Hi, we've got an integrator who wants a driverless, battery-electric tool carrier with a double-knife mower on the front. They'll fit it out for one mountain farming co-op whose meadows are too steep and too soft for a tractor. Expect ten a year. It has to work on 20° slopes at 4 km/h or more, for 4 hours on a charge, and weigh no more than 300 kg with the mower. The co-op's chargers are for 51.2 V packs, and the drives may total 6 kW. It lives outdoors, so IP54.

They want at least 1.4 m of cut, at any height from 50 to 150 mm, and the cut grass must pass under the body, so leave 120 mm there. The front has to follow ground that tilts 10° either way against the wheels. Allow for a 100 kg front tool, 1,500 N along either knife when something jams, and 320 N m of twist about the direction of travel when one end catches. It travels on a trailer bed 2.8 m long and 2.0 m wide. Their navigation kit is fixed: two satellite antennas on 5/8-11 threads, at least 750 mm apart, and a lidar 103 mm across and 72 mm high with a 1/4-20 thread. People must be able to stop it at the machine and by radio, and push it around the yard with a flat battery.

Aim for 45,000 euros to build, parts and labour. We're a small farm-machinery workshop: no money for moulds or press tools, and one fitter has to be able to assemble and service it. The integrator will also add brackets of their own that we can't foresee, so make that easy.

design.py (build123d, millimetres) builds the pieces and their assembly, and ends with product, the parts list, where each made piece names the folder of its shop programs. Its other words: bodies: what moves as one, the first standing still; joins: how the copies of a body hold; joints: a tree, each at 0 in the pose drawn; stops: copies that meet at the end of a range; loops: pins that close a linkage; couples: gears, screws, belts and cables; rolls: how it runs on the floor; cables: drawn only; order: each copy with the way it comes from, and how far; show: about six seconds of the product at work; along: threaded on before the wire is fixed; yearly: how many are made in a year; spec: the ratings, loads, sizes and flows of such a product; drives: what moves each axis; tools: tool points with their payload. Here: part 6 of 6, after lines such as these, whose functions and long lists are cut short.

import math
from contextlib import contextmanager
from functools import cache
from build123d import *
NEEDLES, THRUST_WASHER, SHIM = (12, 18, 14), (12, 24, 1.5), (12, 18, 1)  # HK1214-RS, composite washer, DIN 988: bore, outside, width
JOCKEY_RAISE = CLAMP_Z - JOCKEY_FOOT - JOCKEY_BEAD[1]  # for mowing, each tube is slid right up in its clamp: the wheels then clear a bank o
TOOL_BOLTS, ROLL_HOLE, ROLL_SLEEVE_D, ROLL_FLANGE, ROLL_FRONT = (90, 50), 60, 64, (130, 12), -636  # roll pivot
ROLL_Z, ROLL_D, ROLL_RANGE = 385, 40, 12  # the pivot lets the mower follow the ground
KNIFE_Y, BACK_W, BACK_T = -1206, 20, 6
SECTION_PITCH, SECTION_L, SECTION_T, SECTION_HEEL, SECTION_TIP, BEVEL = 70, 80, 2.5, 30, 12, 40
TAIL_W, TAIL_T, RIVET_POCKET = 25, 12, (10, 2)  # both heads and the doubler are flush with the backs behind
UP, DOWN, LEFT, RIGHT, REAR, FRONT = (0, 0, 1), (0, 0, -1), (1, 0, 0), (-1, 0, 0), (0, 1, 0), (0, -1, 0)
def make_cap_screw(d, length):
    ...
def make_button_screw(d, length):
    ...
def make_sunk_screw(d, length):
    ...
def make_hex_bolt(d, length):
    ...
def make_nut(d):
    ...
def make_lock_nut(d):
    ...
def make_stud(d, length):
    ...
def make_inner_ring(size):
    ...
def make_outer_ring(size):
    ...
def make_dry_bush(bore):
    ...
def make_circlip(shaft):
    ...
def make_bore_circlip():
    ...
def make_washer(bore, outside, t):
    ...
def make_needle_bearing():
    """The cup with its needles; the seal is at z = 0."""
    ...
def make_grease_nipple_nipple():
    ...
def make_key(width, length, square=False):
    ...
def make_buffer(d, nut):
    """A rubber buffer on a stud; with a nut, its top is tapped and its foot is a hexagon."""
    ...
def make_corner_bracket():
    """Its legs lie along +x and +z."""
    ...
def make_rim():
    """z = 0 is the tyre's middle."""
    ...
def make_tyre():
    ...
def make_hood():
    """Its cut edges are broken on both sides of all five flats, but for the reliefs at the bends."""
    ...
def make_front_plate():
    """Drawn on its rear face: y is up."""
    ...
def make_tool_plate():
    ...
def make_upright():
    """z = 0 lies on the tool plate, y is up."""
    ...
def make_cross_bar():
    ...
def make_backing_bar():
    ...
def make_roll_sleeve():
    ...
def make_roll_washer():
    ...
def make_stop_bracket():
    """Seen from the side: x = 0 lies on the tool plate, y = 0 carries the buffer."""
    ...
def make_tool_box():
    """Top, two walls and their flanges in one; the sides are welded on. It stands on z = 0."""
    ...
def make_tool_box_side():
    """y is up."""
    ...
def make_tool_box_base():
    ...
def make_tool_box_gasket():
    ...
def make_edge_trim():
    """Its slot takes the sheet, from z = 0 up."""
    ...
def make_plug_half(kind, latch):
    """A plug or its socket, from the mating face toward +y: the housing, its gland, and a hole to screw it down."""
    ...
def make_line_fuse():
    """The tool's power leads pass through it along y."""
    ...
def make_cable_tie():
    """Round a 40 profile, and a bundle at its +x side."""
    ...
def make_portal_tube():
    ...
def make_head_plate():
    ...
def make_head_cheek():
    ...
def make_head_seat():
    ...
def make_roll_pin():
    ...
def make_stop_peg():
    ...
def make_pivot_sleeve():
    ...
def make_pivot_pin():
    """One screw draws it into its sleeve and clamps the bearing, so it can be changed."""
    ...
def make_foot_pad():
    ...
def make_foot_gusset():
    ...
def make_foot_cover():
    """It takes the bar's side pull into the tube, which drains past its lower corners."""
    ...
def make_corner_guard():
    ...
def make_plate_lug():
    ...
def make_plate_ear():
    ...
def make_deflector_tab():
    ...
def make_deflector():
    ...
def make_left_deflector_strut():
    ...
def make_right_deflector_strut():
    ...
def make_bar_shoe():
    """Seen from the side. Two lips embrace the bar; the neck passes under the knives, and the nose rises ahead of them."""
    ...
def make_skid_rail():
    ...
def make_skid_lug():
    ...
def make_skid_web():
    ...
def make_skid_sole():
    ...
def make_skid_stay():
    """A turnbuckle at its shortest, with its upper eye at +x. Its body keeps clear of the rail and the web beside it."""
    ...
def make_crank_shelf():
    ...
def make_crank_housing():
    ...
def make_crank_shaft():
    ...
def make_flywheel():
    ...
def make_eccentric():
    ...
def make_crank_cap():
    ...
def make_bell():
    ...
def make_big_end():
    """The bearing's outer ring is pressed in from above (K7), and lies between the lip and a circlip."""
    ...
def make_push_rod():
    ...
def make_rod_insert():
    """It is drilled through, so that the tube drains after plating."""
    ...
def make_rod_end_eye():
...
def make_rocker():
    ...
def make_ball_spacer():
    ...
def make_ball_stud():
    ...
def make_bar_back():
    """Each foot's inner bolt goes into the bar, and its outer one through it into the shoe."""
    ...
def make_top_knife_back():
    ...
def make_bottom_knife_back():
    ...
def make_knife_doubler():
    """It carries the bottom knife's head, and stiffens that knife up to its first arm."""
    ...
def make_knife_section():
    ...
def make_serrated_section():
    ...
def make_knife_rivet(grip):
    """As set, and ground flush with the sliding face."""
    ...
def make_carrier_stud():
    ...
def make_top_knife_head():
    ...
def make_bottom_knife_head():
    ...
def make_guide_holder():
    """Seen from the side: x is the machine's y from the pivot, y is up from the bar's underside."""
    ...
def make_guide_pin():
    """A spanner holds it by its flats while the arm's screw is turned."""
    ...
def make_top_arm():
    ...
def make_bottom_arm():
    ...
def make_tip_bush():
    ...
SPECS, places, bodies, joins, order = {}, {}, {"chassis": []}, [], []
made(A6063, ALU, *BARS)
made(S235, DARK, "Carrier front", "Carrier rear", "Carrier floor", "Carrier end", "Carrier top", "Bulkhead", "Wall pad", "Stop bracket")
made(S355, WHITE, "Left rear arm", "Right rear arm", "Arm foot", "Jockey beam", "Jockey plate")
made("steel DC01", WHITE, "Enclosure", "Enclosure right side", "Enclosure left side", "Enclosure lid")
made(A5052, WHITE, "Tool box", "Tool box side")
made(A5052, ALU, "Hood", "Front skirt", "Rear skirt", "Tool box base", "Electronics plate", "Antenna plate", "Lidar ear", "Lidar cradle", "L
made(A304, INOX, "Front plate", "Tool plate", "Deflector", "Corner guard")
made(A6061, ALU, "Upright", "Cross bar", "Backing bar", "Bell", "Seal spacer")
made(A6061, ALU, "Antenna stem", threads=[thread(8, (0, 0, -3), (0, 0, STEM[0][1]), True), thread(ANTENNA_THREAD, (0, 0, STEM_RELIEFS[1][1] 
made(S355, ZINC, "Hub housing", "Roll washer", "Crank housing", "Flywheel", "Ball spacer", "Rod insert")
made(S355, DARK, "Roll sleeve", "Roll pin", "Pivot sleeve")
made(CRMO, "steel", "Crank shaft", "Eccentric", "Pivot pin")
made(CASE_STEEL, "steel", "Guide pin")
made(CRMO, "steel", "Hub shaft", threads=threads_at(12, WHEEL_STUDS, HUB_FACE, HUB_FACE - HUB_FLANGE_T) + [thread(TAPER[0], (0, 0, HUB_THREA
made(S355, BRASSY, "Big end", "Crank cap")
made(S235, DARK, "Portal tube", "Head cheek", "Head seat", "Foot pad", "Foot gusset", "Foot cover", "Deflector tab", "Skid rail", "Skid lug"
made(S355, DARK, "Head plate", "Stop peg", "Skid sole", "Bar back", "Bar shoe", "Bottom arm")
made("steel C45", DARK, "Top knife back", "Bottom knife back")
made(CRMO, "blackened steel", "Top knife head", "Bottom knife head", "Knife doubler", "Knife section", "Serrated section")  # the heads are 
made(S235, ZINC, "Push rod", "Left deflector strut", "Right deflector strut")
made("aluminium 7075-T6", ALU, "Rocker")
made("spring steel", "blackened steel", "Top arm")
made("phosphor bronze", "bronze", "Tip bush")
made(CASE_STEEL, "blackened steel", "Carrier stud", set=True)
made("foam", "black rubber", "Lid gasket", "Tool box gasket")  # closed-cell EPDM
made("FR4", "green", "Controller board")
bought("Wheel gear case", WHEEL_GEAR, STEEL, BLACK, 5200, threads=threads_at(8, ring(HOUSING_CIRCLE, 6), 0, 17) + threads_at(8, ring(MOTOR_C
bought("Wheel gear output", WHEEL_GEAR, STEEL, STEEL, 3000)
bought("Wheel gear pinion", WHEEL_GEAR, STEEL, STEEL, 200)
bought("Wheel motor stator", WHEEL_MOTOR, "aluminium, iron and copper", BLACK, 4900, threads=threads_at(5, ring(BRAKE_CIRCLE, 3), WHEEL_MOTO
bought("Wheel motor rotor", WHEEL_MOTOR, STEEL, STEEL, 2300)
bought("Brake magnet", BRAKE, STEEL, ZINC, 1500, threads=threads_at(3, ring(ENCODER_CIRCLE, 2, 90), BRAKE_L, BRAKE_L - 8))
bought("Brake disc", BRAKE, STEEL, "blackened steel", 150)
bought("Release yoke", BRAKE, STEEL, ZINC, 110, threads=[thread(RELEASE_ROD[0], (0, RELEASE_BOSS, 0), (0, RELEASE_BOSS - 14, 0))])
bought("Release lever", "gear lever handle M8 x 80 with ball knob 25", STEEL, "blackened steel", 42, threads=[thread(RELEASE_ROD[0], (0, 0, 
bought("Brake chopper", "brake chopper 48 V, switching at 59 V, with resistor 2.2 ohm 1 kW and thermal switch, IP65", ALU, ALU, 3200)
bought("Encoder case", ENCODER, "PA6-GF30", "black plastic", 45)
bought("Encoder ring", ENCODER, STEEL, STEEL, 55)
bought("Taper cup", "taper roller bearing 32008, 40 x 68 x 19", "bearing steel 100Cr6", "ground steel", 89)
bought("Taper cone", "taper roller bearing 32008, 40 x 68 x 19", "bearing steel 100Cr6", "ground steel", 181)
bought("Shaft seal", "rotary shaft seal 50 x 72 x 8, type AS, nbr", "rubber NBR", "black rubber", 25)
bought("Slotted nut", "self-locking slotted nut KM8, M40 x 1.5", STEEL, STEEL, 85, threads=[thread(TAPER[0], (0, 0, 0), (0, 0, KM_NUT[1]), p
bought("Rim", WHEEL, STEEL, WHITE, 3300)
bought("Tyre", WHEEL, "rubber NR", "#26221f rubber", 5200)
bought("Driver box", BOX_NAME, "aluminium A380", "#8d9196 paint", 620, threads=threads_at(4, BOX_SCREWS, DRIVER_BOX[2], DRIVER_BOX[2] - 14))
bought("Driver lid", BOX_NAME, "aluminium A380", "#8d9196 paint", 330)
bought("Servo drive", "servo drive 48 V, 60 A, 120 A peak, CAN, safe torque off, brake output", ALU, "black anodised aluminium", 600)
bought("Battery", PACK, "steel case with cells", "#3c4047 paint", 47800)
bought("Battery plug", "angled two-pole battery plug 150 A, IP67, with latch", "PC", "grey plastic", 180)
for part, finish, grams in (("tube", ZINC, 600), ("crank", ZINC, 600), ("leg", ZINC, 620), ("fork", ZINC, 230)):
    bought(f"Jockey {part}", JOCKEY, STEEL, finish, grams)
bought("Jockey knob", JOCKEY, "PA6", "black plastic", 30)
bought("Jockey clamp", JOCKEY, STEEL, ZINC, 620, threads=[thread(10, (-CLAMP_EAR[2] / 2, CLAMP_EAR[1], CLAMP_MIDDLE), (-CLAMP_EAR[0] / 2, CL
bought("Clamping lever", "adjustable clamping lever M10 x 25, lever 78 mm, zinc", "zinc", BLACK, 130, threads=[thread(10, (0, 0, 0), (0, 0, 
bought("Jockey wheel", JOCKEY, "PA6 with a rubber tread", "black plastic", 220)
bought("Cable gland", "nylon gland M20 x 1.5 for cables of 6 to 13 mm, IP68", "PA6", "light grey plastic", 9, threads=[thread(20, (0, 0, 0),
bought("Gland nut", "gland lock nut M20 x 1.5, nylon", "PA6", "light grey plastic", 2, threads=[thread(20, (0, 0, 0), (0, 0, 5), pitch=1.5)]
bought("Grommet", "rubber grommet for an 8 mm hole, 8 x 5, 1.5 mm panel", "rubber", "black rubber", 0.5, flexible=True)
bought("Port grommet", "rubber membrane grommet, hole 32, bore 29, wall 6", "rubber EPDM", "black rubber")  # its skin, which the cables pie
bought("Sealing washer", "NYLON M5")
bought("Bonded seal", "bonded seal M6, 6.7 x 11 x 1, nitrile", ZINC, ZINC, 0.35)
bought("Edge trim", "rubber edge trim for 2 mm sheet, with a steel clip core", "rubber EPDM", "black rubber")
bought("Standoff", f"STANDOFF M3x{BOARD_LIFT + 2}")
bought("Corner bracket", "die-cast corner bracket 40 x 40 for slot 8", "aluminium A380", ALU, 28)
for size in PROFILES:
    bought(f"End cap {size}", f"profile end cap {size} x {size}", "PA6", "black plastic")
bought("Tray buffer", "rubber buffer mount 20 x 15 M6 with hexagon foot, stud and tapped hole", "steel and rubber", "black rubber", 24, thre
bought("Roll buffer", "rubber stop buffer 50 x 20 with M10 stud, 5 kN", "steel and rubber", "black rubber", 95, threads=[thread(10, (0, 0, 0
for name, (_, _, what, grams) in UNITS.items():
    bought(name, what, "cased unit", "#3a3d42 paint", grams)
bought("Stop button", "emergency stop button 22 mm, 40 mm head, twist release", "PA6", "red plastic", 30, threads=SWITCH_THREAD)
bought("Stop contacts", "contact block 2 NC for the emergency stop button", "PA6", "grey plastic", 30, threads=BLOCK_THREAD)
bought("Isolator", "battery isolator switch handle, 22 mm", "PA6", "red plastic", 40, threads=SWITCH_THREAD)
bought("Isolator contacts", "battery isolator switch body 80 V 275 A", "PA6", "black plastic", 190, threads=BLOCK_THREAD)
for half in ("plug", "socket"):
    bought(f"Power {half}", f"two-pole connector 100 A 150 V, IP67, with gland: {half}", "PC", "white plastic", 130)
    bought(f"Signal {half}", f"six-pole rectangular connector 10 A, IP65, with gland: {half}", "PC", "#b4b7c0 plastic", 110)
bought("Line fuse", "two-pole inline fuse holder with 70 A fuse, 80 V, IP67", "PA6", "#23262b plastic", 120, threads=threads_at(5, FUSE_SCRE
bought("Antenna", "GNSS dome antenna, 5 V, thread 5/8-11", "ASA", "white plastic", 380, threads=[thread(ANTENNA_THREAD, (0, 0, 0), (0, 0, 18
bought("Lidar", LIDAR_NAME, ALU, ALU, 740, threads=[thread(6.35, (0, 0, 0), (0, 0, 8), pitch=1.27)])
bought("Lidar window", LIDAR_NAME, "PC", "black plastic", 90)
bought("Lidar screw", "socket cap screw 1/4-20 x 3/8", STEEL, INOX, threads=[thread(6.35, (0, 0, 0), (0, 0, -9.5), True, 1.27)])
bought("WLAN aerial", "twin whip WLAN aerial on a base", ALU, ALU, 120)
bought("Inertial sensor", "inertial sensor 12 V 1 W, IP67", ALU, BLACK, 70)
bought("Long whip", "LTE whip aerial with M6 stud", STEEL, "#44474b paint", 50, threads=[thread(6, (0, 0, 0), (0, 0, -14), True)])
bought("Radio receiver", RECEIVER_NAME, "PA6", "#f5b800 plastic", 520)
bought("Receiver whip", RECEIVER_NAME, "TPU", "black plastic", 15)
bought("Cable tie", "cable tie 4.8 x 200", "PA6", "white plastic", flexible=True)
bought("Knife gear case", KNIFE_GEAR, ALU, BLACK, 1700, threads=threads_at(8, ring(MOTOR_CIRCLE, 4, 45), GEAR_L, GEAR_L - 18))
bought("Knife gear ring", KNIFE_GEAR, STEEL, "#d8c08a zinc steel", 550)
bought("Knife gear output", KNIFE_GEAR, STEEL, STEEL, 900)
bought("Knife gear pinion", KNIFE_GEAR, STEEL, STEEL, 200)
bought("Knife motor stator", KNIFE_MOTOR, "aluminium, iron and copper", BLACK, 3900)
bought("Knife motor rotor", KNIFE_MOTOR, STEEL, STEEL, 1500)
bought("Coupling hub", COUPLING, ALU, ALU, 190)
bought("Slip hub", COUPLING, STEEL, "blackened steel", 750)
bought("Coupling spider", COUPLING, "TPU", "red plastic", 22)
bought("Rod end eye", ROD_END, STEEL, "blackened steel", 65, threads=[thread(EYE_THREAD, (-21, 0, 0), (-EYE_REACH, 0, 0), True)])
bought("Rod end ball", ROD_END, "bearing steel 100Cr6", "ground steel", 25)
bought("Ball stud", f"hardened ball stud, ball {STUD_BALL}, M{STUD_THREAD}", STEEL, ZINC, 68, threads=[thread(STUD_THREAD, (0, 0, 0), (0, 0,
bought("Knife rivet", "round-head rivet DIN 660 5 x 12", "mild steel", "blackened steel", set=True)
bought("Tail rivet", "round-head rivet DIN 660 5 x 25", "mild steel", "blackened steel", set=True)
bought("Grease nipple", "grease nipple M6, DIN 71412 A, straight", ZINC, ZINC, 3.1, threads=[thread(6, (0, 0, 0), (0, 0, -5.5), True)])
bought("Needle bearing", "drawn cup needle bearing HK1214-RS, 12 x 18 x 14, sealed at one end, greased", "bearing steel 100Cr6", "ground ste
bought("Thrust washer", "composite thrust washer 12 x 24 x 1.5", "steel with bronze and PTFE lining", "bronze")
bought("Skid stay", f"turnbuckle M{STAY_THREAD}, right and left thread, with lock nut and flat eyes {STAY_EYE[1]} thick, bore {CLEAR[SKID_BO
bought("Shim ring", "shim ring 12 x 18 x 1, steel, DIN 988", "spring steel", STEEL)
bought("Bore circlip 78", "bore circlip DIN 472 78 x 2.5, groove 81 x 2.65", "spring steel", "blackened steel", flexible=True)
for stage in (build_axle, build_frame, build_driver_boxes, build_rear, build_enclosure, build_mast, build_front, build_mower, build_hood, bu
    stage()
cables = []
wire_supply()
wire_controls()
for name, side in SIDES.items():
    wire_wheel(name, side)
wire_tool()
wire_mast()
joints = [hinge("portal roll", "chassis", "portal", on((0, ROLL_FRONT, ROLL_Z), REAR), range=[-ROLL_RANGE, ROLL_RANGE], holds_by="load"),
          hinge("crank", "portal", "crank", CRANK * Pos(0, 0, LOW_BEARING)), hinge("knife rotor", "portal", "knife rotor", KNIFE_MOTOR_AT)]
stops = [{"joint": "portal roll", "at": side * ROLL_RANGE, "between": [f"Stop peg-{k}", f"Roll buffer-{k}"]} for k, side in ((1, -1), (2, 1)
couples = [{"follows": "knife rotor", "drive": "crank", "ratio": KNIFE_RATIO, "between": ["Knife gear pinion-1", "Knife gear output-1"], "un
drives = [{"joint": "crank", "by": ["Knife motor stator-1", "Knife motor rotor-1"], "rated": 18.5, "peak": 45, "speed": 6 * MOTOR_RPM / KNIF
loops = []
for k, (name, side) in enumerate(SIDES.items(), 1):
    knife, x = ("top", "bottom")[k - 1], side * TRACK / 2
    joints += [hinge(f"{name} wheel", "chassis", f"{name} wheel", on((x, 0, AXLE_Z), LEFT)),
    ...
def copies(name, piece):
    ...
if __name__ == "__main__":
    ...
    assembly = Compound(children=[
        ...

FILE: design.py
        *copies("Cable tie", make_cable_tie()),  # Cable tie
        *copies("Corner bracket", make_corner_bracket()),  # Corner bracket
        *copies("Button screw M6x14", make_button_screw(6, 14)),  # Button screw M6x14
        *copies("Stud M6x80", make_stud(6, 80)),  # Stud M6x80
        *copies("Nut M6", make_nut(6)),  # Nut M6
        *copies("Front plate", make_front_plate()),  # Front plate
        *copies("Button screw M8x16", make_button_screw(8, 16)),  # Button screw M8x16
        *copies("Backing bar", make_backing_bar()),  # Backing bar
        *copies("Hex bolt M6x16", make_hex_bolt(6, 16)),  # Hex bolt M6x16
        *copies("Tool plate", make_tool_plate()),  # Tool plate
        *copies("Upright", make_upright()),  # Upright
        *copies("Cap screw M8x50", make_cap_screw(8, 50)),  # Cap screw M8x50
        *copies("Hex bolt M6x45", make_hex_bolt(6, 45)),  # Hex bolt M6x45
        *copies("Cross bar", make_cross_bar()),  # Cross bar
        *copies("Cap screw M6x40", make_cap_screw(6, 40)),  # Cap screw M6x40
        *copies("Roll sleeve", make_roll_sleeve()),  # Roll sleeve
        *copies("Dry bush 40", make_dry_bush(40)),  # Dry bush 40
        *copies("Hex bolt M12x40", make_hex_bolt(12, 40)),  # Hex bolt M12x40
        *copies("Lock nut M12", make_lock_nut(12)),  # Lock nut M12
        *copies("Stop bracket", make_stop_bracket()),  # Stop bracket
        *copies("Hex bolt M8x25", make_hex_bolt(8, 25)),  # Hex bolt M8x25
        *copies("Roll buffer", make_buffer(10, False)),  # Roll buffer
        *copies("Portal tube", make_portal_tube()),  # Portal tube
        *copies("Pivot sleeve", make_pivot_sleeve()),  # Pivot sleeve
        *copies("Head cheek", make_head_cheek()),  # Head cheek
        *copies("Head plate", make_head_plate()),  # Head plate
        *copies("Roll pin", make_roll_pin()),  # Roll pin
        *copies("Stop peg", make_stop_peg()),  # Stop peg
        *copies("Head seat", make_head_seat()),  # Head seat
        *copies("Foot gusset", make_foot_gusset()),  # Foot gusset
        *copies("Foot pad", make_foot_pad()),  # Foot pad
        *copies("Foot cover", make_foot_cover()),  # Foot cover
        *copies("Skid lug", make_skid_lug()),  # Skid lug
        *copies("Skid rail", make_skid_rail()),  # Skid rail
        *copies("Deflector tab", make_deflector_tab()),  # Deflector tab
        *copies("Corner guard", make_corner_guard()),  # Corner guard
        *copies("Plate lug", make_plate_lug()),  # Plate lug
        *copies("Plate ear", make_plate_ear()),  # Plate ear
        *copies("Skid sole", make_skid_sole()),  # Skid sole
        *copies("Skid web", make_skid_web()),  # Skid web
        *copies("Skid stay", make_skid_stay()),  # Skid stay
        *copies("Hex bolt M10x25", make_hex_bolt(10, 25)),  # Hex bolt M10x25
        *copies("Bar back", make_bar_back()),  # Bar back
        *copies("Guide holder", make_guide_holder()),  # Guide holder
        *copies("Needle bearing", make_needle_bearing()),  # Needle bearing
        *copies("Thrust washer", make_washer(*THRUST_WASHER)),  # Thrust washer
        *copies("Guide pin", make_guide_pin()),  # Guide pin
        *copies("Shim ring", make_washer(*SHIM)),  # Shim ring
        *copies("Circlip 12", make_circlip(12)),  # Circlip 12
        *copies("Bottom arm", make_bottom_arm()),  # Bottom arm
        *copies("Tip bush", make_tip_bush()),  # Tip bush
        *copies("Bottom knife back", make_bottom_knife_back()),  # Bottom knife back
        *copies("Serrated section", make_serrated_section()),  # Serrated section
        *copies("Knife rivet", make_knife_rivet(SECTION_T + BACK_T)),  # Knife rivet
        *copies("Carrier stud", make_carrier_stud()),  # Carrier stud
        *copies("Knife doubler", make_knife_doubler()),  # Knife doubler
        *copies("Tail rivet", make_knife_rivet(SECTION_T + BACK_T + TAIL_T)),  # Tail rivet
        *copies("Hex bolt M10x30", make_hex_bolt(10, 30)),  # Hex bolt M10x30
        *copies("Rocker", make_rocker()),  # Rocker
        *copies("Bearing DU2552 inner", make_inner_ring("DU2552")),  # Bearing DU2552 inner
        *copies("Bearing DU2552 outer", make_outer_ring("DU2552")),  # Bearing DU2552 outer
        *copies("Ball stud", make_ball_stud()),  # Ball stud
        *copies("Pivot pin", make_pivot_pin()),  # Pivot pin
        *copies("Cap screw M10x100", make_cap_screw(10, 100)),  # Cap screw M10x100
        *copies("Ball spacer", make_ball_spacer()),  # Ball spacer
        *copies("Bottom knife head", make_bottom_knife_head()),  # Bottom knife head
        *copies("Sunk screw M8x25", make_sunk_screw(8, 25)),  # Sunk screw M8x25
        *copies("Grease nipple", make_grease_nipple_nipple()),  # Grease nipple
        *copies("Top knife back", make_top_knife_back()),  # Top knife back
        *copies("Knife section", make_knife_section()),  # Knife section
        *copies("Top knife head", make_top_knife_head()),  # Top knife head
        *copies("Top arm", make_top_arm()),  # Top arm
        *copies("Bar shoe", make_bar_shoe()),  # Bar shoe
        *copies("Hex bolt M10x50", make_hex_bolt(10, 50)),  # Hex bolt M10x50
        *copies("Right deflector strut", make_right_deflector_strut()),  # Right deflector strut
        *copies("Deflector", make_deflector()),  # Deflector
        *copies("Button screw M8x20", make_button_screw(8, 20)),  # Button screw M8x20
        *copies("Lock nut M8", make_lock_nut(8)),  # Lock nut M8
        *copies("Left deflector strut", make_left_deflector_strut()),  # Left deflector strut
        *copies("Crank shelf", make_crank_shelf()),  # Crank shelf
        *copies("Crank housing", make_crank_housing()),  # Crank housing
        *copies("Cap screw M5x16", make_cap_screw(5, 16)),  # Cap screw M5x16
        *copies("Bearing 6205 inner", make_inner_ring("6205")),  # Bearing 6205 inner
        *copies("Bearing 6205 outer", make_outer_ring("6205")),  # Bearing 6205 outer
        *copies("Crank shaft", make_crank_shaft()),  # Crank shaft
        *copies("Circlip 25", make_circlip(25)),  # Circlip 25
        *copies("Key 6x63", make_key(6, 63, square=True)),  # Key 6x63
        *copies("Key 6x25", make_key(6, 25)),  # Key 6x25
        *copies("Flywheel", make_flywheel()),  # Flywheel
        *copies("Big end", make_big_end()),  # Big end
        *copies("Push rod", make_push_rod()),  # Push rod
        *copies("Rod insert", make_rod_insert()),  # Rod insert
        *copies("Nut M12", make_nut(12)),  # Nut M12
        *copies("Rod end eye", make_rod_end_eye()),  # Rod end eye
        *copies("Rod end ball", make_rod_end_ball()),  # Rod end ball
        *copies("Bearing 61812 inner", make_inner_ring("61812")),  # Bearing 61812 inner
        *copies("Bearing 61812 outer", make_outer_ring("61812")),  # Bearing 61812 outer
        *copies("Bore circlip 78", make_bore_circlip()),  # Bore circlip 78
        *copies("Eccentric", make_eccentric()),  # Eccentric
        *copies("Circlip 60", make_circlip(60)),  # Circlip 60
        *copies("Crank cap", make_crank_cap()),  # Crank cap
        *copies("Slip hub", make_slip_hub()),  # Slip hub
        *copies("Coupling spider", make_coupling_spider()),  # Coupling spider
        *copies("Coupling hub", make_coupling_hub()),  # Coupling hub
        *copies("Cap screw M10x20", make_cap_screw(10, 20)),  # Cap screw M10x20
        *copies("Cap screw M12x55", make_cap_screw(12, 55)),  # Cap screw M12x55
        *copies("Bell", make_bell()),  # Bell
        *copies("Cap screw M6x20", make_cap_screw(6, 20)),  # Cap screw M6x20
        *copies("Knife gear case", make_knife_gear_case()),  # Knife gear case
        *copies("Knife gear ring", make_knife_gear_ring()),  # Knife gear ring
        *copies("Knife gear output", make_knife_gear_output()),  # Knife gear output
        *copies("Knife gear pinion", make_gear_pinion()),  # Knife gear pinion
        *copies("Knife motor stator", make_knife_motor_stator()),  # Knife motor stator
        *copies("Knife motor rotor", make_knife_motor_rotor()),  # Knife motor rotor
        *copies("Roll washer", make_roll_washer()),  # Roll washer
        *copies("Hex bolt M12x30", make_hex_bolt(12, 30)),  # Hex bolt M12x30
        *copies("Hood", make_hood()),  # Hood
        *copies("Edge trim", make_edge_trim()),  # Edge trim
        *copies("Tool box base", make_tool_box_base()),  # Tool box base
        *copies("Tool box gasket", make_tool_box_gasket()),  # Tool box gasket
        *copies("Tool box", make_tool_box()),  # Tool box
        *copies("Tool box side", make_tool_box_side()),  # Tool box side
        *copies("Power socket", make_plug_half("Power", True)),  # Power socket
        *copies("Power plug", make_plug_half("Power", False)),  # Power plug
        *copies("Signal socket", make_plug_half("Signal", True)),  # Signal socket
        *copies("Signal plug", make_plug_half("Signal", False)),  # Signal plug
        *copies("Cap screw M5x20", make_cap_screw(5, 20)),  # Cap screw M5x20
        *copies("Line fuse", make_line_fuse()),  # Line fuse
        *copies("Stud M12x32", make_stud(12, 32)),  # Stud M12x32
        *copies("Rim", make_rim()),  # Rim
        *copies("Tyre", make_tyre()),  # Tyre
    ])

product = {
    "name": "Autonomous mowing tool carrier",
    "yearly": 10,
    "pieces": {name: SPECS[name] for name in places},
    "bodies": bodies,
    "joins": joins,
    "joints": joints,
    "stops": stops,
    "loops": loops,
    "couples": couples,
    "drives": drives,
    "tools": [{"on": "Roll sleeve-1", "at": [0, ROLL_FRONT, ROLL_Z], "payload_kg": 100}],
    "rolls": {"along": list(FRONT), "wheels": [["right wheel", "Tyre-1"], ["left wheel", "Tyre-2"]]},
    "cables": cables,
    "order": order,
    "show": [{"move": {"crank": -720, "portal roll": 0, "right jockey tube": JOCKEY_RAISE, "left jockey tube": JOCKEY_RAISE}, "seconds": 2, "steady": True},
             {"move": {"crank": -2520, "roll": 900, "portal roll": 0}, "seconds": 4, "steady": True}],
    "spec": {"grams": 300000, "volts": 51.2, "watts": 6000, "ip": 54, "run_hours": 4,
             "loads": [{"on": "Top knife head-1", "newtons": 1500, "way": list(LEFT)}, {"joint": "portal roll", "newton_metres": 320}]},
}
